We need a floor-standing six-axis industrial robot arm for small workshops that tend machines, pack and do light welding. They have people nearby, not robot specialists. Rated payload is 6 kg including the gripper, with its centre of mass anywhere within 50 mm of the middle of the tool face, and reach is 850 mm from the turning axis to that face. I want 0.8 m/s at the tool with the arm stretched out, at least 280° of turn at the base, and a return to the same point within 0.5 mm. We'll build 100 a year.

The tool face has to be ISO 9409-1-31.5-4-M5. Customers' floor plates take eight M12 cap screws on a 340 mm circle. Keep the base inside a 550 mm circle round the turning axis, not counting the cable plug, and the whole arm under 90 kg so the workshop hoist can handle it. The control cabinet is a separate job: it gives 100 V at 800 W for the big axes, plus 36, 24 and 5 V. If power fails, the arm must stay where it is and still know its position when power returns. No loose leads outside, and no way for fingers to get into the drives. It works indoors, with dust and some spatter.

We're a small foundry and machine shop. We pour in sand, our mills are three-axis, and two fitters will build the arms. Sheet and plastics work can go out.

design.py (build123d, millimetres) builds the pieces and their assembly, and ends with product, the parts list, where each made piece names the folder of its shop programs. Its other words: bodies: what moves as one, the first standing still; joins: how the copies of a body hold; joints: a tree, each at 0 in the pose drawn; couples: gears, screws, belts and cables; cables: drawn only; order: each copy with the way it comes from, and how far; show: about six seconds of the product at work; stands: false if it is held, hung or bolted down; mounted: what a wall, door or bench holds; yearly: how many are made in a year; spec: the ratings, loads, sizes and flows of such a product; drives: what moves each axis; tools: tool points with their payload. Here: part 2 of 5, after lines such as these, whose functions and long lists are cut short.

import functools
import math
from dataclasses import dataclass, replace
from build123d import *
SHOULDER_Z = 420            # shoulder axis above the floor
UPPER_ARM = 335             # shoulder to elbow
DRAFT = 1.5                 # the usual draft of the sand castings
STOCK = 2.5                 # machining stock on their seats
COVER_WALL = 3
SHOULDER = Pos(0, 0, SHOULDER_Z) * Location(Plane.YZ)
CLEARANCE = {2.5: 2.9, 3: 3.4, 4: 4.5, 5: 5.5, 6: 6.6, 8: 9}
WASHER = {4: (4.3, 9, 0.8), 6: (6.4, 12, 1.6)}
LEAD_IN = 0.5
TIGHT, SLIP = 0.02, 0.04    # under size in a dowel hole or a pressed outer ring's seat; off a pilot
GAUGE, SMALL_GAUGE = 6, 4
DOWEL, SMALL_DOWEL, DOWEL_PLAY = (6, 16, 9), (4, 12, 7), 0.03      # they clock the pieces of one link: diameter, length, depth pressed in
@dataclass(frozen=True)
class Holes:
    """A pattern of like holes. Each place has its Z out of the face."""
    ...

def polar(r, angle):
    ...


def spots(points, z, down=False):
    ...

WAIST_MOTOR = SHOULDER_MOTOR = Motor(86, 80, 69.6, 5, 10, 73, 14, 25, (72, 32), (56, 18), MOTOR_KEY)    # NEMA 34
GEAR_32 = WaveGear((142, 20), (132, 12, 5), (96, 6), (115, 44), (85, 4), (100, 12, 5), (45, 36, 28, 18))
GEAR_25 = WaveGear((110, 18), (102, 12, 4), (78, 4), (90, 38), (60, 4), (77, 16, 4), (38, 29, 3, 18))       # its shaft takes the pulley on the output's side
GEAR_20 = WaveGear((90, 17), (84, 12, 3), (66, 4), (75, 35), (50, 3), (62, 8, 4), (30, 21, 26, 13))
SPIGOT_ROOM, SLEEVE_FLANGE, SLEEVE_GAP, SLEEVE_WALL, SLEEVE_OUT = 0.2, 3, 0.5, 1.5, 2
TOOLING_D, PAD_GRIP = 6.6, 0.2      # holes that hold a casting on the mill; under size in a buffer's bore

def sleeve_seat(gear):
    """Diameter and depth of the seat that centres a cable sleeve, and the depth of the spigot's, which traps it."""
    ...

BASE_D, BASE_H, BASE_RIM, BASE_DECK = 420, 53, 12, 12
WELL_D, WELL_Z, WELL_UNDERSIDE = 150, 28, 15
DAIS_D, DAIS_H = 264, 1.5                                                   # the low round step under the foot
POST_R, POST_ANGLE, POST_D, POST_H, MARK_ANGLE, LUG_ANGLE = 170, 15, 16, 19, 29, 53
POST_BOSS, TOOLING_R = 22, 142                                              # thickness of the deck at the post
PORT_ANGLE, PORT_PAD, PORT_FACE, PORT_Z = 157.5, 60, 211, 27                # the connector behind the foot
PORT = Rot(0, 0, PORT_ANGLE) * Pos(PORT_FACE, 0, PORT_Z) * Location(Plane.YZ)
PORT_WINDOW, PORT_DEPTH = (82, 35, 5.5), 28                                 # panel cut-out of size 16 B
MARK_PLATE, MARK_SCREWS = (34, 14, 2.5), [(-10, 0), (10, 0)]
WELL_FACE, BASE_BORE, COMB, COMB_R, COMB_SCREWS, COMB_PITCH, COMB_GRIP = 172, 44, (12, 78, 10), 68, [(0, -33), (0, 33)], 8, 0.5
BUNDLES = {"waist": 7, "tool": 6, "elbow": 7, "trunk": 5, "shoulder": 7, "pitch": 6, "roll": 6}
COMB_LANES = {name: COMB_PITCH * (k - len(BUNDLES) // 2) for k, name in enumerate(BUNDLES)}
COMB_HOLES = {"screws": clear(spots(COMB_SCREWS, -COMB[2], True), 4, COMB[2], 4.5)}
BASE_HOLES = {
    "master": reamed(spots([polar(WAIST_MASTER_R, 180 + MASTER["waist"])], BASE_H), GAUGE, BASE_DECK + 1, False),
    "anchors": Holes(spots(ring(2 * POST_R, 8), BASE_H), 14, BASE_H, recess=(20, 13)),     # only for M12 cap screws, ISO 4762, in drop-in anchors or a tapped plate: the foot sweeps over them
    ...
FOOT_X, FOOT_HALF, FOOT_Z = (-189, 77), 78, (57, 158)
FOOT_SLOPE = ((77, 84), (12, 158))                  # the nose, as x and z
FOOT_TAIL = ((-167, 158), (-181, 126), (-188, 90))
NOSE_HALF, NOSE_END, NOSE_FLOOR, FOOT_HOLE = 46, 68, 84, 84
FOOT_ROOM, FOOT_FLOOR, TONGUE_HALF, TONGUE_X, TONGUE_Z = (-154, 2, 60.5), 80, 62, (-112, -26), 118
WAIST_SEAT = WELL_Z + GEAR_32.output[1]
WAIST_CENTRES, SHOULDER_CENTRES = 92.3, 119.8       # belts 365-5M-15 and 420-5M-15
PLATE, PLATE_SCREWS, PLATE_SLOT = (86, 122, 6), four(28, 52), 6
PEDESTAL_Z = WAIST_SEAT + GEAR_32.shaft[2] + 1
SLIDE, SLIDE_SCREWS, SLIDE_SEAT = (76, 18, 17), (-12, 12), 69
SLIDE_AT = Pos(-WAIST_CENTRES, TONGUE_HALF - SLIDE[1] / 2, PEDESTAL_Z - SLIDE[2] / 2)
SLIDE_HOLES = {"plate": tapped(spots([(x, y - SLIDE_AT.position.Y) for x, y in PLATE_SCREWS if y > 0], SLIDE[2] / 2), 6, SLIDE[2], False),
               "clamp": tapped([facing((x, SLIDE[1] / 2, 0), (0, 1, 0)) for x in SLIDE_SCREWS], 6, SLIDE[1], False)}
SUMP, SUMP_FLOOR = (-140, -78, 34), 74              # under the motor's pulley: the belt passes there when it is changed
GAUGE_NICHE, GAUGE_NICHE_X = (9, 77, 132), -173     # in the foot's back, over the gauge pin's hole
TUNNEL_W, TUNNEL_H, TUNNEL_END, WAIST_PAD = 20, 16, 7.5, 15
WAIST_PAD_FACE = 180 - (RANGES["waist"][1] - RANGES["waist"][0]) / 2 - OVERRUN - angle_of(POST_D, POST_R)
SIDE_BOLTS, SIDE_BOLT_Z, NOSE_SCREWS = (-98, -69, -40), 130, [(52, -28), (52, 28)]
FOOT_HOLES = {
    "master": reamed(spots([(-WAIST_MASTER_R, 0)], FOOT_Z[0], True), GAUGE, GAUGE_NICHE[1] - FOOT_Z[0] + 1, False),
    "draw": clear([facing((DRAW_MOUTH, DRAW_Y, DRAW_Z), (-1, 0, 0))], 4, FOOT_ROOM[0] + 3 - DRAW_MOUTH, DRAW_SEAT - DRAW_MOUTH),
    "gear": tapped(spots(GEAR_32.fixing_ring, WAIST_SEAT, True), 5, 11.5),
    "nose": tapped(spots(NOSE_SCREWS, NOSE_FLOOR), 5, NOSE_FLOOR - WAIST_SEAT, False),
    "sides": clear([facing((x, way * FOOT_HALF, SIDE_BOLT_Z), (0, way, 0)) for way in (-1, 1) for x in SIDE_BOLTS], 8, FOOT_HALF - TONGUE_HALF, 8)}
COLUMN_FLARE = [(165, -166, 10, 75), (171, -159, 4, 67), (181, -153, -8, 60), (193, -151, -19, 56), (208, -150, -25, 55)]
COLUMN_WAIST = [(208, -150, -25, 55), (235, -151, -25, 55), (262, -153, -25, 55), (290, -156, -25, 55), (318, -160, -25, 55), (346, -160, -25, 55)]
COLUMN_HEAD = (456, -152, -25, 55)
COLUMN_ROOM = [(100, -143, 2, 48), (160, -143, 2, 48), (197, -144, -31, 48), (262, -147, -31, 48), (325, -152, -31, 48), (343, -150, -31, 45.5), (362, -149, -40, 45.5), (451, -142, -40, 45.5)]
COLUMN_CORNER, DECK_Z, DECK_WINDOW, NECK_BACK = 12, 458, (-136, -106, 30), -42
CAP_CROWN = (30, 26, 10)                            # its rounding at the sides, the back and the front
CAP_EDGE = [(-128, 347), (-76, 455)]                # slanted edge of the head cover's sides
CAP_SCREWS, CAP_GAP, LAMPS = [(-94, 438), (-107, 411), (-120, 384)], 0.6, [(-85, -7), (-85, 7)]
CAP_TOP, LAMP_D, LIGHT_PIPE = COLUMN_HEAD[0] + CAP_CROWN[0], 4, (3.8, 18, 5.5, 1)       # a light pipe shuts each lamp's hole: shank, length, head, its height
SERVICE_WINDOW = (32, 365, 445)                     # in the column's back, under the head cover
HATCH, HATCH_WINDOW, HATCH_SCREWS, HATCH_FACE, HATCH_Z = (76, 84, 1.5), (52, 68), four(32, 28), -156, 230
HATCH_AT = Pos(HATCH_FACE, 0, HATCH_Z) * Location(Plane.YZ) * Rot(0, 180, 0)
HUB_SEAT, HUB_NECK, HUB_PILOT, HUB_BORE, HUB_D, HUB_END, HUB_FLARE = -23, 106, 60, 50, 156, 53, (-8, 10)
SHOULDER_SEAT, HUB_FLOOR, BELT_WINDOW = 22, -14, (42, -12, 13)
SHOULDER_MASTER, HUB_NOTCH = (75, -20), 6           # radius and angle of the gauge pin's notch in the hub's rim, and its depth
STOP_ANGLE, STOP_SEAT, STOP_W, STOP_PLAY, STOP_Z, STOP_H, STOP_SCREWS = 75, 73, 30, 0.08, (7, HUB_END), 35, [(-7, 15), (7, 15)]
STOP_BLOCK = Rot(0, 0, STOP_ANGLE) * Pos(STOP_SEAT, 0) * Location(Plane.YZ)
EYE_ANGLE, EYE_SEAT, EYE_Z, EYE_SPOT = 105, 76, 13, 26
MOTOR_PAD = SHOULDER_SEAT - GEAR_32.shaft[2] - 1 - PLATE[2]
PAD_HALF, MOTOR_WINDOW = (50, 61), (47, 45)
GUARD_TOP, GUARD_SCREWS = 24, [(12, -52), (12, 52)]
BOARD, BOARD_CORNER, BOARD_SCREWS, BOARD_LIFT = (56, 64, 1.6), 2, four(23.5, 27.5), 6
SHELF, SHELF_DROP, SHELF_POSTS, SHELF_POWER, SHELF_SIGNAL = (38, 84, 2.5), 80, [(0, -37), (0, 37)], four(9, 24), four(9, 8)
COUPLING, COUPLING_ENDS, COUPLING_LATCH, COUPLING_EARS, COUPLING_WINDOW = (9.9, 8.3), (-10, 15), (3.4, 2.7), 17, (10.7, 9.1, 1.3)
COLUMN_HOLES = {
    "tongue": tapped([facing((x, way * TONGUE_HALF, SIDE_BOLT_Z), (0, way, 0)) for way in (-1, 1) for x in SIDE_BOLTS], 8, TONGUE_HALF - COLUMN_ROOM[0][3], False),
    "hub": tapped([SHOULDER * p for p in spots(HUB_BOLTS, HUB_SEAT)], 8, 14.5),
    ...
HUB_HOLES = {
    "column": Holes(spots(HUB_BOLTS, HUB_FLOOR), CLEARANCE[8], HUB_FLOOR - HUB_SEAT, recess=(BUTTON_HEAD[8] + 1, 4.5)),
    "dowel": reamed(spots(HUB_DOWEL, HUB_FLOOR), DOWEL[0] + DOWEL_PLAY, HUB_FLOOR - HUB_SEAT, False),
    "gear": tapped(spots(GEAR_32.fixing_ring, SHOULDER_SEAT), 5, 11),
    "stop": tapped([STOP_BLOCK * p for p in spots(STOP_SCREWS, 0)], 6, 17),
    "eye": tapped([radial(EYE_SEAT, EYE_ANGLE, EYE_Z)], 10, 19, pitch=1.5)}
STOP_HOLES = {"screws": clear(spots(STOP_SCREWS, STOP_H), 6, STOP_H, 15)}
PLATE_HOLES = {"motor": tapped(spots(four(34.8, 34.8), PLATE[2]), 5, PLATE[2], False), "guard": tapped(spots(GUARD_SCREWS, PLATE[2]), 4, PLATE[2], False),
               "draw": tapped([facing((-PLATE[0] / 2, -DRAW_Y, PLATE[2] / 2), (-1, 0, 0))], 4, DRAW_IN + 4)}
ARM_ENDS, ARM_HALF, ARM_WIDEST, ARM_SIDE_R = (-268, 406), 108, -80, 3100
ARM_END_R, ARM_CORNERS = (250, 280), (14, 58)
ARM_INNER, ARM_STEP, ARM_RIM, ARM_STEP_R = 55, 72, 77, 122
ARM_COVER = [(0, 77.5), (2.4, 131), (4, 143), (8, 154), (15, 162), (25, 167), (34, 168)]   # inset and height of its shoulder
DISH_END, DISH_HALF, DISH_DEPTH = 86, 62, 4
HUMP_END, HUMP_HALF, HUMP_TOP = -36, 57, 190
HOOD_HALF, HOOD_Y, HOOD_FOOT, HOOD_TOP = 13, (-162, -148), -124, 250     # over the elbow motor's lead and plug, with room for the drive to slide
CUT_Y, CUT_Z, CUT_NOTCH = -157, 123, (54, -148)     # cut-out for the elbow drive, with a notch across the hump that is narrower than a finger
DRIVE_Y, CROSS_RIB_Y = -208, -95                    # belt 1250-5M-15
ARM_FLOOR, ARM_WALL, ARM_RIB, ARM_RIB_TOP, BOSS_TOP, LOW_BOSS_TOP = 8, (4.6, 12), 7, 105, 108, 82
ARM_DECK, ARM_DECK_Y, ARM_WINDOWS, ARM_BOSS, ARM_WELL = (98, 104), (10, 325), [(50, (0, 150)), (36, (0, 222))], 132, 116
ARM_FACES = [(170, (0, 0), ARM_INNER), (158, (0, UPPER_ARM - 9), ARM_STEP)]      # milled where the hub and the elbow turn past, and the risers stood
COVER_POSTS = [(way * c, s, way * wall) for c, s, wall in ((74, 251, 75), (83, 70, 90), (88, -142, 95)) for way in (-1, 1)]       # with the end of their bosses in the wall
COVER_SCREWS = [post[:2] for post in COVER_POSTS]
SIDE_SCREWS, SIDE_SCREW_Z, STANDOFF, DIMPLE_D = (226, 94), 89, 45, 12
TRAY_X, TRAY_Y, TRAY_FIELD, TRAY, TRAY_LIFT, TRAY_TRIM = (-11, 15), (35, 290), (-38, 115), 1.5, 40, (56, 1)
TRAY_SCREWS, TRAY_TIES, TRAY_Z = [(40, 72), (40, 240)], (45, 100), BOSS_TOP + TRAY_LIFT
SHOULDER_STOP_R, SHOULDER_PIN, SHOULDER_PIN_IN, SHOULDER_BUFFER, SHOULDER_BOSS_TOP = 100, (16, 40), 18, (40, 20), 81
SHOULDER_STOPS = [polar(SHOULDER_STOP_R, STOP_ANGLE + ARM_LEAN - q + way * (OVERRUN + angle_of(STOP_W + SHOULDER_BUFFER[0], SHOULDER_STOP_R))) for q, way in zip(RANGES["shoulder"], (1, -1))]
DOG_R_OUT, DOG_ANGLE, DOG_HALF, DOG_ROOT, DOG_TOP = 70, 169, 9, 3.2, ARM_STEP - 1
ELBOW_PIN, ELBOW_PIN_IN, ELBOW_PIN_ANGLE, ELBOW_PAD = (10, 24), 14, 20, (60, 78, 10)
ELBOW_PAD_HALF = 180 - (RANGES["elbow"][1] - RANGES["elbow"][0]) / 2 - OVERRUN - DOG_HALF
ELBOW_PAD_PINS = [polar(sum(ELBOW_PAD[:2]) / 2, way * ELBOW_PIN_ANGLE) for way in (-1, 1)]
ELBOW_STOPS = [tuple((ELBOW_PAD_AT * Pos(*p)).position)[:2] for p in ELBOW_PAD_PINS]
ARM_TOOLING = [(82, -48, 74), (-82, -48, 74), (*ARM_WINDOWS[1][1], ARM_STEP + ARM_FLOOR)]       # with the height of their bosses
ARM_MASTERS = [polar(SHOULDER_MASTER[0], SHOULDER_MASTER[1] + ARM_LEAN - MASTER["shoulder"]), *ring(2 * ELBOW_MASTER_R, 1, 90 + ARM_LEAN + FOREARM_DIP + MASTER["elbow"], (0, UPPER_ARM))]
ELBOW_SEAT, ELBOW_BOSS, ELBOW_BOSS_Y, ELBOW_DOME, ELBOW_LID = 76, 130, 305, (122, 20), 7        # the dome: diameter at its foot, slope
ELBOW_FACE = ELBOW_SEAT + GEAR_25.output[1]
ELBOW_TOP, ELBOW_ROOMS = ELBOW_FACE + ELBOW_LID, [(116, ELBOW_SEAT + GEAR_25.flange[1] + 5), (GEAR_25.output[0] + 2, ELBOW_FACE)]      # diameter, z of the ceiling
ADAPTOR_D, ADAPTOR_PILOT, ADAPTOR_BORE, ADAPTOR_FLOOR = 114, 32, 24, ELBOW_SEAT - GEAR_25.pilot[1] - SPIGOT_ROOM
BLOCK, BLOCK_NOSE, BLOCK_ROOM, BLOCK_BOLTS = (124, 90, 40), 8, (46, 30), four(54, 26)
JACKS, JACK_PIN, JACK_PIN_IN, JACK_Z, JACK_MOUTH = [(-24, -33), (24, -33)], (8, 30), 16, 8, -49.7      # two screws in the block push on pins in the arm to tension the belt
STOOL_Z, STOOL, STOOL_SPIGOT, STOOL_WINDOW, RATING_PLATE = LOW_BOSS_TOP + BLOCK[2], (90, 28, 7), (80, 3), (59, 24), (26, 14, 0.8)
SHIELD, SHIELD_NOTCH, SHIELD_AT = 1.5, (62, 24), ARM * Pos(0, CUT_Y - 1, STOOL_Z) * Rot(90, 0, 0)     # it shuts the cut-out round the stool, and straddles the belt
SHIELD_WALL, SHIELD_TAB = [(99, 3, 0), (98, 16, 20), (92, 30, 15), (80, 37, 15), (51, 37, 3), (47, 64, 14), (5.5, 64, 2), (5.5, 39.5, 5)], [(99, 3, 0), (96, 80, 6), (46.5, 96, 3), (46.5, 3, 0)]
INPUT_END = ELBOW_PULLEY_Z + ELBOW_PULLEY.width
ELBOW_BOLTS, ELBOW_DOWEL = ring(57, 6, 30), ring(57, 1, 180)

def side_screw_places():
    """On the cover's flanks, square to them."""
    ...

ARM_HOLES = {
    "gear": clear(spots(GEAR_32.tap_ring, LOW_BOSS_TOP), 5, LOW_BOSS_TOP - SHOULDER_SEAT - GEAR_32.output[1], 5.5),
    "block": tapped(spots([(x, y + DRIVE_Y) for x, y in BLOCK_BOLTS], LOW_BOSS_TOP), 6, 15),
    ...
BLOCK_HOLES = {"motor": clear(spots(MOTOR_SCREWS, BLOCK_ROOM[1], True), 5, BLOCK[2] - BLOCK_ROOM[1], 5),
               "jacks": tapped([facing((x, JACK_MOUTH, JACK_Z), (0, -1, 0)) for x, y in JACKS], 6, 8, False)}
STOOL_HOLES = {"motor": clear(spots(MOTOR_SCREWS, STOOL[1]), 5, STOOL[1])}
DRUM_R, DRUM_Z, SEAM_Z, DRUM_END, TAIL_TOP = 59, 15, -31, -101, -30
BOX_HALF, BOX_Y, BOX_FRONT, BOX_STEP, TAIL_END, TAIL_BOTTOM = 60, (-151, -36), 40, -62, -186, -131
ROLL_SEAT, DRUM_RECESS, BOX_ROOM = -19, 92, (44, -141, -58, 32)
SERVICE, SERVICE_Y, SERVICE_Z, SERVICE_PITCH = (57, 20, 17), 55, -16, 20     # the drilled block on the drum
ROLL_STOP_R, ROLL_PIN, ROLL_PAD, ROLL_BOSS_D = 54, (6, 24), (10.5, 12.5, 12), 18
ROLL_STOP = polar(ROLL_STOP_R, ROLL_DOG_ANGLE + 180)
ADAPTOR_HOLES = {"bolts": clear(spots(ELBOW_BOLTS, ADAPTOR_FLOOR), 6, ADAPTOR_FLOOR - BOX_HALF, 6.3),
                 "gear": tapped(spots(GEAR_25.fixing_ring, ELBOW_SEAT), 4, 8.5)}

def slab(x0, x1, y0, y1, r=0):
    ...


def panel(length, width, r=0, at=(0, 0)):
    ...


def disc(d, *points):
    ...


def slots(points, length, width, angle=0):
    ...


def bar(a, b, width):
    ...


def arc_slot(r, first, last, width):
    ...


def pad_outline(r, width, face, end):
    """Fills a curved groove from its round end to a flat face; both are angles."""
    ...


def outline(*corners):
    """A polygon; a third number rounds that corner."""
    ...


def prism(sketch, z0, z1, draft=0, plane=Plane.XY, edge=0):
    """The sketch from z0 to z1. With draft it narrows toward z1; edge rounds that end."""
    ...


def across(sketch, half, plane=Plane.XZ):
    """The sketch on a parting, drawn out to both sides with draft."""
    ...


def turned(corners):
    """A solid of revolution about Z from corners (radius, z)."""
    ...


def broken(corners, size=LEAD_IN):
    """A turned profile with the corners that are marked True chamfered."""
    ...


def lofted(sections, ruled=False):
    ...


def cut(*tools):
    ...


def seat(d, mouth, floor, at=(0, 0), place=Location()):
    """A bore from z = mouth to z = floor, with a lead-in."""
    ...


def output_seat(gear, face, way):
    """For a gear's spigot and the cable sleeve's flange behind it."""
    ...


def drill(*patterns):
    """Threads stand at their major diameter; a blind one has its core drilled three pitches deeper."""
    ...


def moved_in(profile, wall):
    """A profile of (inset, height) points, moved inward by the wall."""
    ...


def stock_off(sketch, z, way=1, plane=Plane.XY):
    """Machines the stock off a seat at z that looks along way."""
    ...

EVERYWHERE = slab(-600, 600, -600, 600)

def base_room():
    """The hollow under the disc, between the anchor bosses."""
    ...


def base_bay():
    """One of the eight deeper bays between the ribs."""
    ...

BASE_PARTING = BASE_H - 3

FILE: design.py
@functools.cache
def base_casting():
    turn = Rot(0, 0, PORT_ANGLE)
    with BuildPart() as p:
        for z, edge in ((-STOCK, 0), (BASE_H, 2.5)):
            add(prism(disc(BASE_D), BASE_PARTING, z, 1, edge=edge))
            add(Rot(0, 0, LUG_ANGLE) * prism(slab(BASE_D / 2 - 10, BASE_D / 2 + 8, -13, 13, 4), BASE_PARTING, 24 if z < 0 else z, DRAFT, edge=2))
            add(turn * prism(slab(BASE_D / 2 - 13, PORT_FACE + STOCK + 1, -PORT_PAD, PORT_PAD, 4), BASE_PARTING, z, DRAFT, edge=edge))
        cut(prism(base_room(), -STOCK, WELL_UNDERSIDE - STOCK, DRAFT))
        add([Rot(0, 0, 45 * k) * prism(base_bay(), 0, BASE_H - BASE_DECK, DRAFT, edge=4) for k in range(8)], mode=Mode.SUBTRACT)
        add(Rot(0, 0, POST_ANGLE) * prism(slab(POST_R - 17, BASE_D / 2 - 7, -32, 17, 8), BASE_H - BASE_DECK + 1, BASE_H - POST_BOSS, DRAFT))
        add(turned([(0, BASE_H), (DAIS_D / 2 + DAIS_H, BASE_H), (DAIS_D / 2, BASE_H + DAIS_H, 3), (0, BASE_H + DAIS_H)]))
        cut(prism(disc(WELL_D), BASE_H + DAIS_H, WELL_Z + STOCK, DRAFT))
    return p.part


def make_base():
    with BuildPart() as p:
        add(base_casting())
        stock_off(EVERYWHERE, 0, -1)
        stock_off(disc(WELL_FACE), WELL_UNDERSIDE, -1)
        stock_off(disc(WELL_D - 4), WELL_Z)
        output_seat(GEAR_32, WELL_Z, -1)
        seat(BASE_BORE, WELL_UNDERSIDE, WELL_Z)
        cut(PORT * prism(EVERYWHERE, 0, 3 * STOCK), PORT * prism(panel(*PORT_WINDOW), 0, -PORT_DEPTH))
        drill(*BASE_HOLES.values())
    return p.part


POST_SHANK, POST_COLLAR = POST_D + 0.035, 2         # r6 in the reamed hole
POST_PROFILE = broken([(0, 1 - POST_BOSS), (POST_SHANK / 2, 1 - POST_BOSS, True), (POST_SHANK / 2, 0), (10.5, 0), (10.5, POST_COLLAR / 2), (POST_D / 2, POST_COLLAR + 1), (POST_D / 2, POST_H, True), (0, POST_H)])


def make_stop_post():
    with BuildPart() as p:
        add(turned(POST_PROFILE))
    return p.part


MARK_HOLES = {"screws": Holes(spots(MARK_SCREWS, MARK_PLATE[2]), CLEARANCE[3], MARK_PLATE[2], sunk=6.8)}


def make_zero_mark():
    with BuildPart() as p:
        extrude(panel(*MARK_PLATE[:2], 3), MARK_PLATE[2])
        drill(*MARK_HOLES.values())
    return p.part


def comb_plan():
    return panel(*COMB[:2], 3)


def make_harness_clamp():
    """The comb. Its grooves are a little shallower than their bundles."""
    with BuildPart() as p:
        extrude(comb_plan(), -COMB[2])
        cut(*[prism(panel(2 * COMB[0], d, 0, (0, COMB_LANES[name])), 0, COMB_GRIP - d) for name, d in BUNDLES.items()])
        drill(*COMB_HOLES.values())
    return p.part


def sleeve_profile(gear):
    """The tube that keeps the harness off a gear's hollow input shaft; its flange lies behind the spigot."""
    r, top, end, rim = gear.shaft[1] / 2 - SLEEVE_GAP, gear.output[1] + gear.spigot[1], -gear.shaft[2] - SLEEVE_OUT, sleeve_seat(gear)[0] / 2 + SLIP
    return broken([(r - SLEEVE_WALL, end, True), (r, end), (r, top), (rim, top), (rim, top + SLEEVE_FLANGE, True), (r - SLEEVE_WALL, top + SLEEVE_FLANGE, True)], 1)


def make_cable_sleeve(gear=GEAR_32):
    with BuildPart() as p:
        add(turned(sleeve_profile(gear)))
    return p.part


def make_roll_sleeve():
    return make_cable_sleeve(GEAR_20)


# ================================================================ foot
def foot_side(top):
    (x0, x1), z0 = FOOT_X, FOOT_Z[0] - STOCK
    with BuildSketch(Plane.XZ) as side:
        with BuildLine():
            Polyline((x0, z0), (x1 + 0.8, z0), *FOOT_SLOPE, (FOOT_SLOPE[1][0] - 1, top), (FOOT_TAIL[0][0] + 1, top), FOOT_TAIL[0])
            ThreePointArc(*FOOT_TAIL)
            Line(FOOT_TAIL[2], (x0, z0))
        make_face()
        fillet([side.vertices().sort_by_distance((*p, 0))[0] for p in (FOOT_SLOPE[0], FOOT_TAIL[2])], 25)
    return side.sketch


@functools.cache
def foot_casting():
    z0, z1 = FOOT_Z[0] - STOCK, FOOT_Z[1] + STOCK
    back, front, half = FOOT_ROOM
    with BuildPart() as body:
        extrude(foot_side(z1 + 30), amount=FOOT_HALF + 5, both=True)
        add(prism(slab(FOOT_X[0] - 9, FOOT_X[1] + 9, -FOOT_HALF, FOOT_HALF), z0, FOOT_Z[1] - 0.01, DRAFT), mode=Mode.INTERSECT)
        fillet([e for e in body.edges() if abs(e.center().Y) > 70 and z0 + 1 < e.center().Z < FOOT_Z[1] - 1], 11)
    with BuildPart() as p:
        add(body.part)
        add(prism(slab(FOOT_TAIL[0][0] + 1, FOOT_SLOPE[1][0] - 1, -FOOT_HALF + 4, FOOT_HALF - 4, 12), FOOT_Z[1] - 5, z1, DRAFT))
        cut(prism(slab(back, front, -half, half, 10), z1, FOOT_FLOOR, DRAFT, edge=3))
        cut(prism(slab(front - 20, NOSE_END + 2, -NOSE_HALF - 1, NOSE_HALF + 1, 7), z1, NOSE_FLOOR, DRAFT, edge=3))
        cut(prism(disc(FOOT_HOLE), NOSE_FLOOR, z0, 2), prism(slab(*SUMP[:2], -SUMP[2], SUMP[2], 14), FOOT_FLOOR + 1, SUMP_FLOOR, 5, edge=3))
        for way, height in ((1, PEDESTAL_Z - SLIDE[2]), (-1, PEDESTAL_Z)):
            add(prism(panel(SLIDE[0], 22, 5, (-WAIST_CENTRES, way * 54)), FOOT_FLOOR - 1, height + STOCK, DRAFT))
            add(prism(disc(16, polar(GEAR_32.fixing[0] / 2, way * 120)), FOOT_FLOOR - 1, FOOT_FLOOR + 11, DRAFT))
    return p.part


def plate_bay():
    """Machined out of the foot's walls for the column's tongues and the motor plate."""
    return slab(-WAIST_CENTRES - 55, TONGUE_X[1] + 12, -TONGUE_HALF, TONGUE_HALF, 10.5)


def slide_way():
    return slab(-WAIST_CENTRES - 52, -WAIST_CENTRES + 52, TONGUE_HALF - 24, TONGUE_HALF, 10.5)


def slide_slots(width):
    """Seen from the side."""
    return slots([(x - WAIST_CENTRES, SLIDE_AT.position.Z) for x in SLIDE_SCREWS], PLATE_SLOT, width)


SLIDE_RECESS = WASHER[6][1] + 1


def gauge_niche():
    """Seen from the back."""
    half, low, high = GAUGE_NICHE
    return slab(-half, half, low, high, 5.5)


def stop_tunnels():
    return [arc_slot(POST_R, 140, 180 - TUNNEL_END, TUNNEL_W), arc_slot(POST_R, 180 + TUNNEL_END, 220, TUNNEL_W)]


def waist_pad_blank():
    return Pos(-POST_R, 0) * pad_outline(POST_R, TUNNEL_W, WAIST_PAD_FACE, TUNNEL_END)


def make_waist_pad():
    with BuildPart() as p:
        extrude(waist_pad_blank(), WAIST_PAD)
    return p.part


def make_foot():
    with BuildPart() as p:
        add(foot_casting())
        stock_off(EVERYWHERE, FOOT_Z[0], -1)
        stock_off(EVERYWHERE, FOOT_Z[1] - 0.01)
        cut(prism(disc(GEAR_32.flange[0] + 1), FOOT_Z[0], WAIST_SEAT), prism(plate_bay(), PEDESTAL_Z, FOOT_Z[1]))
        cut(*[prism(s, FOOT_Z[0], FOOT_Z[0] + TUNNEL_H) for s in stop_tunnels()], prism(slide_way(), PEDESTAL_Z - SLIDE[2], PEDESTAL_Z))
        cut(prism(slide_slots(SLIDE_RECESS), -FOOT_HALF, -SLIDE_SEAT, plane=Plane.XZ), prism(slide_slots(CLEARANCE[6]), -FOOT_HALF, -TONGUE_HALF, plane=Plane.XZ))
        cut(prism(gauge_niche(), FOOT_X[0], GAUGE_NICHE_X, plane=Plane.YZ))
        seat(GEAR_32.pilot[0], WAIST_SEAT, NOSE_FLOOR + 3)
        drill(*FOOT_HOLES.values())
    return p.part


def make_waist_slide():
    with BuildPart() as p:
        Box(*SLIDE)
        drill(*SLIDE_HOLES.values())
    return p.part


NOSE_SEAT = NOSE_FLOOR + 10


def make_nose_cover():
    """The lid over the waist pulley."""
    (x0, z0), (x1, z1) = FOOT_SLOPE

    def wedge(inset, bottom, back):
        high = lambda x: z0 + (x - x0) * (z1 - z0) / (x1 - x0) - 1.5 - 1.5 * inset
        end = NOSE_END - 1.5 - inset
        with BuildPart() as w:
            add(prism(outline((back, bottom), (end, bottom), (end, high(end)), (back, high(back))), -NOSE_HALF, NOSE_HALF, plane=Plane.XZ))
            add(prism(slab(-20, end, -NOSE_HALF + 2 + inset, NOSE_HALF - 2 - inset, 7 - inset), 0, 200), mode=Mode.INTERSECT)
        return w.part

    with BuildPart() as p:
        add(wedge(0, NOSE_FLOOR, x1 + 0.5))
        cut(wedge(COVER_WALL, NOSE_FLOOR - 1, x1 - 1) - prism(disc(19, *NOSE_SCREWS), 0, 200))
        cut(prism(EVERYWHERE - disc(19, *NOSE_SCREWS), NOSE_FLOOR, NOSE_FLOOR + 3))
        cut(prism(disc(14, *NOSE_SCREWS), NOSE_SEAT, 200), prism(disc(CLEARANCE[5] + 0.5, *NOSE_SCREWS), 0, 200))
    return p.part


def motor_plate_blank():
    return panel(*PLATE[:2], 8) - disc(WAIST_MOTOR.pilot + 0.3) - slots(PLATE_SCREWS, PLATE_SLOT, CLEARANCE[6])


def make_motor_plate():
    with BuildPart() as p:
        extrude(motor_plate_blank(), PLATE[2])
        drill(*PLATE_HOLES.values())
    return p.part


# ================================================================ column
def column_section(z, back, front, half, inset=0, corner=COLUMN_CORNER):
    """Both ends lean away from the parting at y = 0."""
    lean, r = half * math.tan(math.radians(DRAFT)), corner - inset
    back, front, half = back + inset, front - inset, half - inset
    return Pos(0, 0, z) * outline((back, 0), (back + lean, -half, r), (front - lean, -half, r), (front, 0), (front - lean, half, r), (back + lean, half, r))


def cap_zone(grow=0):
    """Where the head cover lies, seen from the side."""
    (x0, z0), (x1, z1) = CAP_EDGE
    return outline((-200, z0 - grow), (x0 + grow, z0 - grow, 8 + grow), (x1 + grow, z1 - grow, 10 - grow), (0, z1 - grow), (0, 520), (-200, 520))


def head_body(inset):
    return lofted(column_section(*row, inset) for row in (COLUMN_WAIST[-1], COLUMN_HEAD))


@functools.cache
def column_outside():
    """The casting with its stock, still solid."""
    inset, motor_z = COVER_WALL + CAP_GAP, SHOULDER_Z - SHOULDER_CENTRES
    with BuildPart() as head:
        add(head_body(0))
        cut(prism(cap_zone(CAP_GAP), -80, 80, plane=Plane.XZ))
    with BuildPart() as p:
        add(lofted(column_section(z, *COLUMN_FLARE[0][1:]) for z in (FOOT_Z[1] - 10, COLUMN_FLARE[0][0])) & across(slab(-200, 50, FOOT_Z[1] - STOCK - 1.5, 300), 80))
        for rows in (COLUMN_FLARE, COLUMN_WAIST):
            add(lofted(column_section(*row) for row in rows))
        add([head.part, head_body(inset)])
        add(lofted(column_section(z, *COLUMN_HEAD[1:], inset) for z in (COLUMN_HEAD[0], DECK_Z + 10)) & across(slab(-200, 0, 400, DECK_Z + STOCK + 1.5), 60))
        add(across(slab(TONGUE_X[0] - 1.5, TONGUE_X[1] + 1.5, TONGUE_Z - 1.5, FOOT_Z[1] + 4, 6), TONGUE_HALF + STOCK))
        add(across(slab(-38, MOTOR_PAD + STOCK + 1.5, motor_z - PAD_HALF[0] - 4, motor_z + PAD_HALF[0] + 4, 5), PAD_HALF[1]))
        add(across(slab(HATCH_FACE - STOCK - 1, HATCH_FACE + 14, HATCH_Z - HATCH[1] / 2 - 1, HATCH_Z + HATCH[1] / 2 + 1, 3), HATCH[0] / 2 + 1))
        add(prism(disc(HUB_NECK, (0, SHOULDER_Z)), -50, 0, plane=Plane.YZ) & across(slab(NECK_BACK + 0.5, HUB_SEAT + STOCK + 1.5, 300, 500), 60))
    return p.part


@functools.cache
def column_core(reach=0):
    """The room inside and its five windows; reach carries them out into the core prints."""
    motor_z, (x0, x1, half), (wide, low, high) = SHOULDER_Z - SHOULDER_CENTRES, DECK_WINDOW, SERVICE_WINDOW
    with BuildPart() as p:
        add(lofted((column_section(*row, corner=7) for row in COLUMN_ROOM), True))
        add(prism(slab(x0, x1, -half, half, 8), DECK_Z - 20, DECK_Z + 5 + reach))
        add(prism(panel(2 * MOTOR_WINDOW[1], 2 * MOTOR_WINDOW[0], 4, (0, motor_z)), -50, MOTOR_PAD + 5 + reach, plane=Plane.YZ))
        add(prism(disc(HUB_BORE, (0, SHOULDER_Z)), -50, HUB_SEAT + 5 + reach, plane=Plane.YZ))
        add(prism(slab(-wide, wide, low, high, 10), -138, COLUMN_WAIST[-1][1] - reach, plane=Plane.YZ))
        add(HATCH_AT * prism(panel(*HATCH_WINDOW, 10), -18, 5 + reach))
    return p.part


def tongue_plan():
    return slab(TONGUE_X[0] - 2, TONGUE_X[1] + 2, SLIP - TONGUE_HALF, TONGUE_HALF - SLIP)


def hatch_pad():
    return panel(HATCH[0] + 4, HATCH[1] + 4)


def make_column():
    with BuildPart() as p:
        add(column_outside())
        cut(column_core())
        cut(prism(EVERYWHERE - tongue_plan(), FOOT_Z[1], TONGUE_Z - 5))
        stock_off(slab(-160, NECK_BACK, -60, 60), DECK_Z)
        stock_off(disc(HUB_NECK + 2, (0, SHOULDER_Z)), HUB_SEAT, plane=Plane.YZ)
        stock_off(slab(-70, 70, 235, 362), MOTOR_PAD, plane=Plane.YZ)
        cut(HATCH_AT * prism(hatch_pad(), 0, 3 * STOCK))
        seat(HUB_PILOT, HUB_SEAT, HUB_SEAT - 5, place=SHOULDER)
        drill(*COLUMN_HOLES.values())
    return p.part


def hatch_blank():
    return panel(*HATCH[:2], 5) - disc(CLEARANCE[4], *HATCH_SCREWS)


def make_column_hatch():
    with BuildPart() as p:
        extrude(hatch_blank(), HATCH[2])
    return p.part


def cap_body(wall):
    z, back, front, half = COLUMN_HEAD
    side, behind, ahead = CAP_CROWN
    rows = []
    for angle in (0, 18, 36, 54, 70, 82, 90):
        run, rise = 1 - math.cos(math.radians(angle)), math.sin(math.radians(angle))
        rows.append((z + (side - wall) * rise, back + (behind - wall) * run, front - (ahead - wall) * run, half - (side - wall) * run))
    with BuildPart() as p:
        add([head_body(wall), lofted(column_section(*row, wall) for row in rows)])
    return p.part


def make_head_cover():
    with BuildPart() as p:
        add(cap_body(0))
        cut(cap_body(COVER_WALL))
        add(prism(cap_zone(), -80, 80, plane=Plane.XZ), mode=Mode.INTERSECT)
        cut(prism(disc(HUB_NECK + 2, (0, SHOULDER_Z)), -43, 0, plane=Plane.YZ), prism(disc(LAMP_D, *LAMPS), DECK_Z, 520))
        for way in (1, -1):
            add(prism(disc(10, *CAP_SCREWS), way * (COLUMN_HEAD[3] - COVER_WALL - CAP_GAP), way * (COLUMN_HEAD[3] - 1), plane=Plane.XZ))
        cut(prism(disc(CLEARANCE[4] + 0.5, *CAP_SCREWS), -80, 80, plane=Plane.XZ))
    return p.part


HUB_PROFILE = broken([(HUB_BORE / 2, HUB_SEAT - 4, True), (HUB_PILOT / 2 - SLIP / 2, HUB_SEAT - 4, True), (HUB_PILOT / 2 - SLIP / 2, HUB_SEAT), (HUB_NECK / 2, HUB_SEAT, True), (HUB_NECK / 2, HUB_FLARE[0]),
                      (HUB_D / 2, HUB_FLARE[1]), (HUB_D / 2, HUB_END, True), (GEAR_32.flange[0] / 2 + 0.5, HUB_END, True), (GEAR_32.flange[0] / 2 + 0.5, SHOULDER_SEAT),
                      (GEAR_32.pilot[0] / 2, SHOULDER_SEAT, True), (GEAR_32.pilot[0] / 2, HUB_FLOOR), (HUB_BORE / 2, HUB_FLOOR, True)])


def stop_slot():
    return slab(-STOP_W / 2 - STOP_PLAY, STOP_W / 2 + STOP_PLAY, -8, HUB_END + 12, 8.5)


def stop_plan():
    return slab(-STOP_W / 2, STOP_W / 2, *STOP_Z, 2)


def make_shoulder_stop():
    with BuildPart() as p:
        extrude(stop_plan(), STOP_H)
        drill(*STOP_HOLES.values())
    return p.part


def hub_window():
    half, z0, z1 = BELT_WINDOW
    return slab(-half, half, z0, z1, 6.5)


def hub_notch():
    r, angle = SHOULDER_MASTER
    return Rot(0, 0, angle) * panel(18, GAUGE + DOWEL_PLAY, 2.6, (r, 0))


def make_shoulder_hub():
    with BuildPart() as p:
        add(turned(HUB_PROFILE))
        cut(STOP_BLOCK * prism(stop_slot(), 0, 10), HUB_HOLES["eye"].places[0] * prism(disc(EYE_SPOT), 0, 5), prism(hub_window(), 20, HUB_D, plane=Plane.XZ))
        cut(prism(hub_notch(), HUB_END, HUB_END - HUB_NOTCH))
        drill(*HUB_HOLES.values())
    return p.part


GUARD_SEAT, GUARD_HALF = PLATE[2] + 5, 45
# Two wings shut the guard's sides against fingers, between the motor's pad and the hub (ISO 13857)
GUARD_WING = [(45, PLATE[2]), (45, 2), (56, 2), (56, -5), (62, -8), (85, -8), (85, PLATE[2])]
GUARD_LIFT = 5      # it is lifted this far toward the hub's cone, and then slides down along it over the motor plate


def make_belt_guard():
    """Over the shoulder motor's pulley, in that motor's frame."""
    top = GUARD_TOP - MOTOR_PAD
    with BuildPart() as p:
        add(prism(slab(-43, SHOULDER_CENTRES - 20, -GUARD_HALF, GUARD_HALF, 12), PLATE[2], top, edge=6))
        cut(prism(slab(-43 + COVER_WALL, SHOULDER_CENTRES, -GUARD_HALF + COVER_WALL, GUARD_HALF - COVER_WALL, 9), 0, top - COVER_WALL, edge=3))
        add([prism(outline(*GUARD_WING), way * (GUARD_HALF - COVER_WALL), way * GUARD_HALF, plane=Plane.XZ) for way in (1, -1)])
        add([prism(panel(14, 16, 4, (x, y - math.copysign(1, y))), PLATE[2], GUARD_SEAT) for x, y in GUARD_SCREWS])
        cut(Pos(SHOULDER_CENTRES, 0, -MOTOR_PAD) * turned([(0, HUB_SEAT), (HUB_NECK / 2 + 1.5, HUB_SEAT), (HUB_NECK / 2 + 1.5, HUB_FLARE[0] - GUARD_LIFT), (HUB_D / 2 + 1.5, HUB_FLARE[1] - GUARD_LIFT),
                                                           (HUB_D / 2 + 1.5, HUB_END), (0, HUB_END)]))
        cut(prism(disc(CLEARANCE[4] + 0.5, *GUARD_SCREWS), 0, top))
    return p.part


def coupling_windows(points):
    return [panel(*COUPLING_WINDOW, at) for at in points]


def shelf_blank():
    return panel(*SHELF[:2], 6) - coupling_windows(SHELF_POWER + SHELF_SIGNAL) - disc(CLEARANCE[4], *SHELF_POSTS)


def make_coupling_shelf():
    with BuildPart() as p:
        extrude(shelf_blank(), SHELF[2])
    return p.part


def make_brake_board():
    with BuildPart() as p:
        extrude(panel(*BOARD[:2], BOARD_CORNER) - disc(3.2, *BOARD_SCREWS), BOARD[2])
    return p.part


# ================================================================ upper arm
@functools.cache
def arm_outline(inset=0):
    low, high = ARM_ENDS[0] + ARM_END_R[0], ARM_ENDS[1] - ARM_END_R[1]
    with BuildSketch() as s:
        with BuildLine():
            a = CenterArc((0, low), ARM_END_R[0] - inset, 225, 90)
            b = CenterArc((0, high), ARM_END_R[1] - inset, 45, 90)
            Line(a @ 1, b @ 0)
            Line(b @ 1, a @ 0)
        make_face()
        for way in (1, -1):
            with Locations(Pos(way * (ARM_HALF - ARM_SIDE_R), ARM_WIDEST) * Rot(0, 0, 90)):
                Circle(ARM_SIDE_R - inset, mode=Mode.INTERSECT)
        fillet([v for v in s.vertices() if v.Y < 0], ARM_CORNERS[0] - min(inset, 8))
        fillet([v for v in s.vertices() if v.Y > UPPER_ARM], ARM_CORNERS[1] - inset)
    return s.sketch


def deep_part(inset=0):
    """Round the shoulder and below it the core is deeper."""
    with BuildSketch() as s:
        Circle(ARM_STEP_R - inset)
        add(slab(-ARM_STEP_R + inset, ARM_STEP_R - inset, 2 * ARM_ENDS[0], 0))
        add(arm_outline(inset), mode=Mode.INTERSECT)
        fillet([v for v in s.vertices() if v.Y > 20], 25)
    return s.sketch

def arm_pads():
    """Raised seats in the core: sketch, foot and finished height."""
    low, high = ARM_INNER + 4, ARM_STEP + 4
    return [*[(disc(22, (x, y + DRIVE_Y)), low, LOW_BOSS_TOP) for x, y in JACKS],
            *[(panel(22, 74, 10, (way * 54, DRIVE_Y)), low, LOW_BOSS_TOP) for way in (1, -1)],
            *[(bar((c, s), (wall, s), 16), low if s < ARM_STEP_R else high, BOSS_TOP) for c, s, wall in COVER_POSTS],
            (disc(14, TRAY_SCREWS[0]), low, BOSS_TOP), (disc(14, TRAY_SCREWS[1]), high, BOSS_TOP)]


def elbow_boss():
    """It fills the arm's end from wall to wall."""
    with BuildSketch() as s:
        add([disc(ELBOW_BOSS, (0, UPPER_ARM)), slab(-ARM_HALF, ARM_HALF, ELBOW_BOSS_Y, ARM_ENDS[1])])
        add(arm_outline(ARM_WALL[1] - 3), mode=Mode.INTERSECT)
    return s.sketch


def elbow_dome():
    return disc(ELBOW_DOME[0], (0, UPPER_ARM))


def elbow_hollow():
    """The reducer's room and the hole in its lid, as cast."""
    with BuildPart() as p:
        add([prism(disc(d - 2 * STOCK, (0, UPPER_ARM)), ARM_STEP - STOCK, z - STOCK, DRAFT, edge=3) for d, z in ELBOW_ROOMS])
        add(prism(disc(GEAR_25.spigot[0] - 2 * STOCK, (0, UPPER_ARM)), ELBOW_SEAT, ELBOW_TOP + STOCK))
    return p.part


def arm_deck():
    with BuildSketch() as s:
        add(arm_outline(ARM_WALL[1] - 2))
        add(slab(-ARM_HALF, ARM_HALF, *ARM_DECK_Y), mode=Mode.INTERSECT)
        add([disc(ARM_WELL), *[disc(d, at) for d, at in ARM_WINDOWS]], mode=Mode.SUBTRACT)
    return s.sketch


def shoulder_seat():
    """Milled on the shoulder's boss: inside the deck's wall, and right across it below the deck."""
    half = ARM_BOSS / 2 + 4
    return disc(ARM_WELL - 2) + slab(-half, half, -half, ARM_DECK_Y[0] - 2, 10.5)


@functools.cache
def arm_casting():
    top, low, high = ARM_RIB_TOP, ARM_INNER + 4, ARM_STEP + 4
    with BuildPart() as p:
        add(prism(deep_part(), ARM_STEP, ARM_INNER, DRAFT, edge=3))
        add(prism(arm_outline(), ARM_STEP, ARM_RIM, DRAFT))
        add(prism(arm_outline(ARM_WALL[0]), ARM_RIM, top, 2.5))
        cut(prism(arm_outline(ARM_WALL[1]), top, ARM_STEP + ARM_FLOOR, DRAFT, edge=3))
        cut(prism(deep_part(ARM_WALL[1] + 2), ARM_STEP + ARM_FLOOR + 1, ARM_INNER + ARM_FLOOR, DRAFT, edge=3))
        cut(prism(slab(-80, 80, -300, DRIVE_Y, 8), top + 1, ARM_STEP + ARM_FLOOR + 0.5, DRAFT))
        add([prism(arm_deck(), *ARM_DECK), prism(disc(ARM_BOSS), low, LOW_BOSS_TOP + STOCK), prism(arm_deck() & disc(ARM_BOSS), LOW_BOSS_TOP, ARM_DECK[0])])
        add([prism(disc(d, at), z + 1, z - STOCK, 5) for d, at, z in ARM_FACES])
        for a, b in (((-98, 0), (98, 0)), ((-98, CROSS_RIB_Y), (98, CROSS_RIB_Y)), ((0, CROSS_RIB_Y), (0, ARM_STEP_R - 10)), ((-54, DRIVE_Y), (-80, CROSS_RIB_Y)), ((54, DRIVE_Y), (80, CROSS_RIB_Y))):
            add(prism(bar(a, b, ARM_RIB + 1), low, ARM_STEP + 1, DRAFT))
        add([prism(sketch, foot, height + STOCK, DRAFT) for sketch, foot, height in arm_pads()])
        add([prism(elbow_boss(), high, top), prism(elbow_dome(), top - 1, ELBOW_TOP + STOCK, ELBOW_DOME[1])])
        add(prism(bar(*ELBOW_STOPS, 26), high, ARM_DECK[1], DRAFT))
        cut(elbow_hollow())
        add(prism(disc(18, ARM_MASTERS[0]), low, ARM_TOOLING[0][2], DRAFT))
        add([prism(disc(34, *SHOULDER_STOPS), low, SHOULDER_BOSS_TOP, DRAFT), *[prism(disc(24, (x, y)), low, z, DRAFT) for x, y, z in ARM_TOOLING[:2]]])
        for place in side_screw_places():
            add(prism(disc(18, tuple((place * Pos(0, 0, -COVER_WALL - 8.5)).position)[:2]), high, top - 4, 2.5))
    return p.part


def make_arm_core():
    face, elbow = SHOULDER_SEAT + GEAR_32.output[1], (0, UPPER_ARM)
    with BuildPart() as p:
        add(arm_casting())
        add([prism(sketch, height, height + 5) for sketch, foot, height in arm_pads()], mode=Mode.SUBTRACT)
        stock_off(elbow_dome(), ELBOW_TOP)
        cut(prism(shoulder_seat(), LOW_BOSS_TOP, LOW_BOSS_TOP + 5), prism(disc(GEAR_32.output[0] + 3), ARM_INNER, face))
        for d, at, z in ARM_FACES:
            stock_off(disc(d, at), z, -1)
        output_seat(GEAR_32, face, 1)
        seat(GEAR_32.shaft[1], LOW_BOSS_TOP, face)
        cut(*[prism(disc(d, elbow), ARM_STEP, z) for d, z in ELBOW_ROOMS])
        seat(GEAR_25.spigot[0], ELBOW_FACE, ELBOW_TOP + 1, elbow)
        drill(*ARM_HOLES.values())
    return p.part


def elbow_pad_blank():
    inner, outer = ELBOW_PAD[:2]
    sector = outline((0, 0), polar(2 * outer, -ELBOW_PAD_HALF), polar(2 * outer, ELBOW_PAD_HALF))
    return ((disc(2 * outer) - disc(2 * inner)) & sector) - disc(ELBOW_PIN[0] - PAD_GRIP, *ELBOW_PAD_PINS)


def make_elbow_pad():
    with BuildPart() as p:
        extrude(elbow_pad_blank(), ELBOW_PAD[2])
    return p.part


def tongue(end, half, z):
    """A field on the arm cover: round toward the elbow, running out toward the drive."""
    return Pos(0, 0, z) * outline((-half, DRIVE_Y, 12), (half, DRIVE_Y, 12), (half, end, half - 4), (-half, end, half - 4))


DIMPLE_FLOOR = BOSS_TOP + STANDOFF + COVER_WALL


@functools.cache
def arm_cover_body(wall=0):
    """The cover's outer form, or with its wall the form that it is drawn over."""
    rows = moved_in(ARM_COVER, wall)
    top, floor = ARM_COVER[-1][1] - wall, ARM_COVER[-1][1] - DISH_DEPTH - wall
    hump = moved_in([(0, floor + wall - 3), (3, HUMP_TOP - 13), (6, HUMP_TOP - 6), (11, HUMP_TOP - 1.5), (17, HUMP_TOP)], wall)
    with BuildPart() as p:
        for part in (rows[:2], rows[1:]):
            add(lofted(Pos(0, 0, z) * arm_outline(d) for d, z in part))
        cut(lofted(tongue(DISH_END + out + wall / 3, DISH_HALF + out + wall / 3, z) for out, z in ((-6, floor), (1.5, top + 1))))
        add(lofted(tongue(HUMP_END - 0.9 * (z - floor) - d + 0.35 * wall, HUMP_HALF - 3 - d, z) for d, z in hump))
        add([prism(bar((x, y), (x + math.copysign(25, x), y), DIMPLE_D + 3 + 2 * wall), DIMPLE_FLOOR + 15, DIMPLE_FLOOR - wall, 8) for x, y in COVER_SCREWS], mode=Mode.SUBTRACT)
        if not wall:
            fillet(p.edges(Select.NEW), COVER_WALL)
    return p.part


def cover_cut_out():
    half, end = CUT_NOTCH
    return outline((-150, -300), (150, -300), (150, CUT_Y), (half + 8, CUT_Y, 8), (half, end, 8), (-half, end, 8), (-half - 8, CUT_Y, 8), (-150, CUT_Y))


COVER_HOLES = {"top": Holes(spots(COVER_SCREWS, DIMPLE_FLOOR), 5, COVER_WALL + 0.5), "sides": Holes(side_screw_places(), 5, COVER_WALL + 0.5)}


def make_arm_cover():
    with BuildPart() as p:
        add(arm_cover_body())
        cut(arm_cover_body(COVER_WALL), prism(cover_cut_out(), CUT_Z, HUMP_TOP + 5))
        drill(*COVER_HOLES.values())
    return p.part


def make_lead_hood():
    """Encloses the elbow motor's lead and plug, and is open toward the motor. Its foot is glued to the arm cover's hump."""
    y0, y1 = HOOD_Y
    with BuildPart() as p:
        add(prism(outline((y0, HUMP_TOP - 2), (y1 - 1, HUMP_TOP - 2), (y1 - 1, HUMP_TOP), (HOOD_FOOT, HUMP_TOP), (HOOD_FOOT, HUMP_TOP + COVER_WALL), (y1, HUMP_TOP + COVER_WALL), (y1, HOOD_TOP, 4), (y0, HOOD_TOP)),
                  -HOOD_HALF, HOOD_HALF, plane=Plane.YZ))
        cut(prism(slab(COVER_WALL - HOOD_HALF, HOOD_HALF - COVER_WALL, y0 - 1, y1 - COVER_WALL), HUMP_TOP - 3, HOOD_TOP - COVER_WALL))
    return p.part


def block_outline():
    """Its outer end follows the cover's, and leaves no room for a finger."""
    x, y = BLOCK[0] / 2, BLOCK[1] / 2
    return outline((-x, y, 12), (x, y, 12), (x, 2 - y, 12), (0, -y - BLOCK_NOSE, 120), (-x, 2 - y, 12))


def block_room():
    return slab(-BLOCK_ROOM[0], BLOCK_ROOM[0], -BLOCK[1] / 2 + 3, BLOCK[1], 8.5)


def block_slots():
    return slots(BLOCK_BOLTS, 5, CLEARANCE[6] + 0.4, 90)


def make_drive_block():
    with BuildPart() as p:
        add(prism(block_outline(), 0, BLOCK[2]))
        cut(prism(block_room(), 0, BLOCK_ROOM[1]), prism(block_slots(), 0, BLOCK[2]))
        seat(STOOL_SPIGOT[0], BLOCK[2], 0)
        drill(*BLOCK_HOLES.values())
    return p.part


def stool_plan():
    return panel(STOOL[0], STOOL[0], STOOL[2])


def stool_spigot():
    return disc(STOOL_SPIGOT[0] - SLIP)


def stool_window():
    return slab(-STOOL_WINDOW[0] / 2, STOOL_WINDOW[0] / 2, 10, STOOL[0] / 2 + 13, 8.5)


def make_motor_stool():
    with BuildPart() as p:
        extrude(stool_plan(), STOOL[1])
        extrude(stool_spigot(), -STOOL_SPIGOT[1])
        chamfer(p.edges().sort_by(Axis.Z)[0], LEAD_IN)
        seat(WAIST_MOTOR.pilot + SLIP, STOOL[1], -STOOL_SPIGOT[1])
        cut(prism(stool_window(), -STOOL_SPIGOT[1], STOOL_WINDOW[1]))
        drill(*STOOL_HOLES.values())
    return p.part


def shield_wall():
    wide, high = SHIELD_NOTCH
    return outline(*SHIELD_WALL, *[(-x, y, r) for x, y, r in SHIELD_WALL[::-1]]) - panel(wide, 2 * high, 3)


def shield_tabs():
    bolts = [(x, CUT_Y - 1 - DRIVE_Y - y) for x, y in BLOCK_BOLTS]
    return outline(*SHIELD_TAB) + outline(*[(-x, y, r) for x, y, r in SHIELD_TAB]) - disc(CLEARANCE[6], *bolts)


def make_drive_shield():
    """A wall with two tabs, which the drive block's bolts hold."""
    outer, inner = SHIELD_TAB[0][0], SHIELD_TAB[-1][0]
    bend = (disc(4 * SHIELD, (2 * SHIELD, 2 * SHIELD)) - disc(2 * SHIELD, (2 * SHIELD, 2 * SHIELD))) & slab(0, 2 * SHIELD, 0, 2 * SHIELD)
    with BuildPart() as p:
        extrude(shield_wall(), SHIELD)
        add(prism(shield_tabs(), 0, -SHIELD, plane=Plane.XZ))
        add([prism(bend, way * inner, way * outer, plane=Plane.YZ) for way in (1, -1)])
    return p.part


def keyseat(key, d, z):
    """A key's outline, lying along a shaft of diameter d with its middle at z, and the plane of the seat's floor."""
    return slots([(0, z)], key[2] - key[0], key[0], 90), Plane.YZ.offset(d / 2 - key[3])


def tray_blank():
    (x0, x1), (y0, y1), (wide, start) = TRAY_X, TRAY_Y, TRAY_FIELD
    (x, low), edge = TRAY_SCREWS[0], TRAY_SCREWS[0][0] + 8
    return outline((x0, y0, 4), (x1, y0, 4), (x1, low - 10, 4), (edge, low - 10, 4), (edge, low + 10, 4), (x1, low + 10, 4), (x1, start, 8), (edge, start + 25, 8), (edge, y1, 8),
                   (wide, y1, 8), (wide, start + 25, 8), (x0, start, 8)) - disc(CLEARANCE[4] + 0.5, *TRAY_SCREWS)


def make_cable_tray():
    with BuildPart() as p:
        extrude(tray_blank(), TRAY)
    return p.part


ADAPTOR_RELIEF = (-SEAM_Z - 1, 3)       # where the adaptor overhangs the seam, it stands this far off the tail cover's cast side
ADAPTOR_SPIGOT, ADAPTOR_SLOT = 4, DOWEL[1] - DOWEL[2] + 1      # length, depth


def adaptor_outline():
    """A disc with the stop's dog, whose flanks are radial."""
    with BuildSketch() as s:
        add(outline((0, 0), *[polar(2 * DOG_R_OUT, DOG_ANGLE + way * DOG_HALF) for way in (-1, 1)]))
        Circle(DOG_R_OUT, mode=Mode.INTERSECT)
        Circle(ADAPTOR_D / 2)
        fillet([v for v in s.vertices() if v.X < 0 and math.hypot(v.X, v.Y) < ADAPTOR_D / 2 + 1], DOG_ROOT)
    return s.sketch


def adaptor_spigot():
    return disc(ADAPTOR_PILOT - SLIP)


def adaptor_relief():
    return slab(ADAPTOR_RELIEF[0], ADAPTOR_D / 2 + 5, -ADAPTOR_D / 2, ADAPTOR_D / 2)


def adaptor_slot():
    """For the dowel. It is radial, so that the dowel only clocks the adaptor."""
    return slots(ELBOW_DOWEL, 1, DOWEL[0] + DOWEL_PLAY)


def make_elbow_adaptor():
    with BuildPart() as p:
        add([prism(adaptor_outline(), BOX_HALF, DOG_TOP), prism(disc(ADAPTOR_D), DOG_TOP, ELBOW_SEAT), prism(adaptor_spigot(), BOX_HALF, BOX_HALF - ADAPTOR_SPIGOT)])
        chamfer(p.edges().sort_by(Axis.Z)[0], LEAD_IN)
        seat(GEAR_25.pilot[0], ELBOW_SEAT, ADAPTOR_FLOOR)
        seat(ADAPTOR_BORE, ADAPTOR_FLOOR, BOX_HALF - ADAPTOR_SPIGOT)
        cut(prism(adaptor_relief(), BOX_HALF, BOX_HALF + ADAPTOR_RELIEF[1]), prism(adaptor_slot(), BOX_HALF, BOX_HALF + ADAPTOR_SLOT))
        drill(*ADAPTOR_HOLES.values())
    return p.part


LINER_BORE, LINER_ENDS, LINER_TONGUE, LINER_TIE_Z = 20.5, (-8, INPUT_END + SLEEVE_OUT), (-3, 14), -4        # the tongue: x of its edges, z of its root
LINER_R, LINER_PRESS_R, LINER_TOP_R = LINER_BORE / 2 + SLEEVE_WALL, ADAPTOR_BORE / 2 + SLIP, GEAR_25.shaft[1] / 2 - SLEEVE_GAP
LINER_PROFILE = broken([(LINER_BORE / 2, LINER_ENDS[0]), (LINER_R, LINER_ENDS[0], True), (LINER_R, BOX_HALF - 6), (LINER_PRESS_R, BOX_HALF - 5), (LINER_PRESS_R, ADAPTOR_FLOOR), (LINER_TOP_R, ADAPTOR_FLOOR),
                        (LINER_TOP_R, LINER_ENDS[1], True), (LINER_BORE / 2 + 2.5, LINER_ENDS[1]), (LINER_BORE / 2, LINER_ENDS[1] - 2.5)])


def make_elbow_sleeve():
    """Lines the elbow's bore, and flares where the harness turns into it. It runs on into the elbow housing, and ends in a tongue that the bundles are tied to."""
    with BuildPart() as p:
        add(turned(LINER_PROFILE))
        cut(prism(slab(LINER_TONGUE[0], LINER_BORE, -LINER_BORE, LINER_BORE), LINER_ENDS[0], LINER_TONGUE[1]))
    return p.part


# ================================================================ elbow housing
@functools.cache
def elbow_outline(inset=0, stock=0):
    """The drum on its box, seen from the front."""
    half, low, shoulder = BOX_HALF - inset, BOX_Y[0] + inset, BOX_Y[1] - inset / 2
    waist = polar(DRUM_R - inset, -20)
    with BuildSketch() as s:
        with BuildLine():
            ThreePointArc(waist, (0, DRUM_R - inset), (-waist[0], waist[1]))
            Polyline((-waist[0], waist[1]), (-half, shoulder), (-half, low), (half + stock, low), (half + stock, shoulder), waist)
        make_face()
        fillet([v for v in s.vertices() if v.Y < low + 1], 14 - inset)
        fillet([v for v in s.vertices() if shoulder - 1 < v.Y < 0], 12)
    return s.sketch


@functools.cache
def housing_casting():
    back, (half, low, high, front) = SEAM_Z - STOCK, BOX_ROOM
    with BuildPart() as p:
        add(prism(elbow_outline(0, STOCK + 1), back, DRUM_Z + STOCK, 1))
        add(prism(disc(ROLL_BOSS_D, ROLL_STOP), back, DRUM_Z + STOCK, 1))
        add(prism(slab(-BOX_HALF + 0.5, BOX_HALF + STOCK + 0.5, BOX_Y[0] + 0.5, BOX_STEP, 13.5), back, BOX_FRONT, 1, edge=8))
        cut(prism(slab(-half, half, low, high, 10), back, DRUM_Z - 8, DRAFT, edge=4), prism(slab(-half + 1.5, half - 1.5, low + 1.5, BOX_STEP - 9, 10), DRUM_Z - 15, front, DRAFT, edge=4))
        cut(prism(disc(GEAR_20.pilot[0] - 2 * STOCK), back, ROLL_SEAT, DRAFT), prism(disc(DRUM_RECESS - 2 * STOCK), DRUM_Z + STOCK, ROLL_SEAT + STOCK, DRAFT))
        cut(prism(disc(GEAR_20.pilot[0] - 2 * STOCK - 1), back, DRUM_Z, DRAFT))
    return p.part


def service_flat():
    return slab(-40, 40, SERVICE_Z - SERVICE[1] / 2 - 0.5, SERVICE_Z + SERVICE[1] / 2 + 0.5)
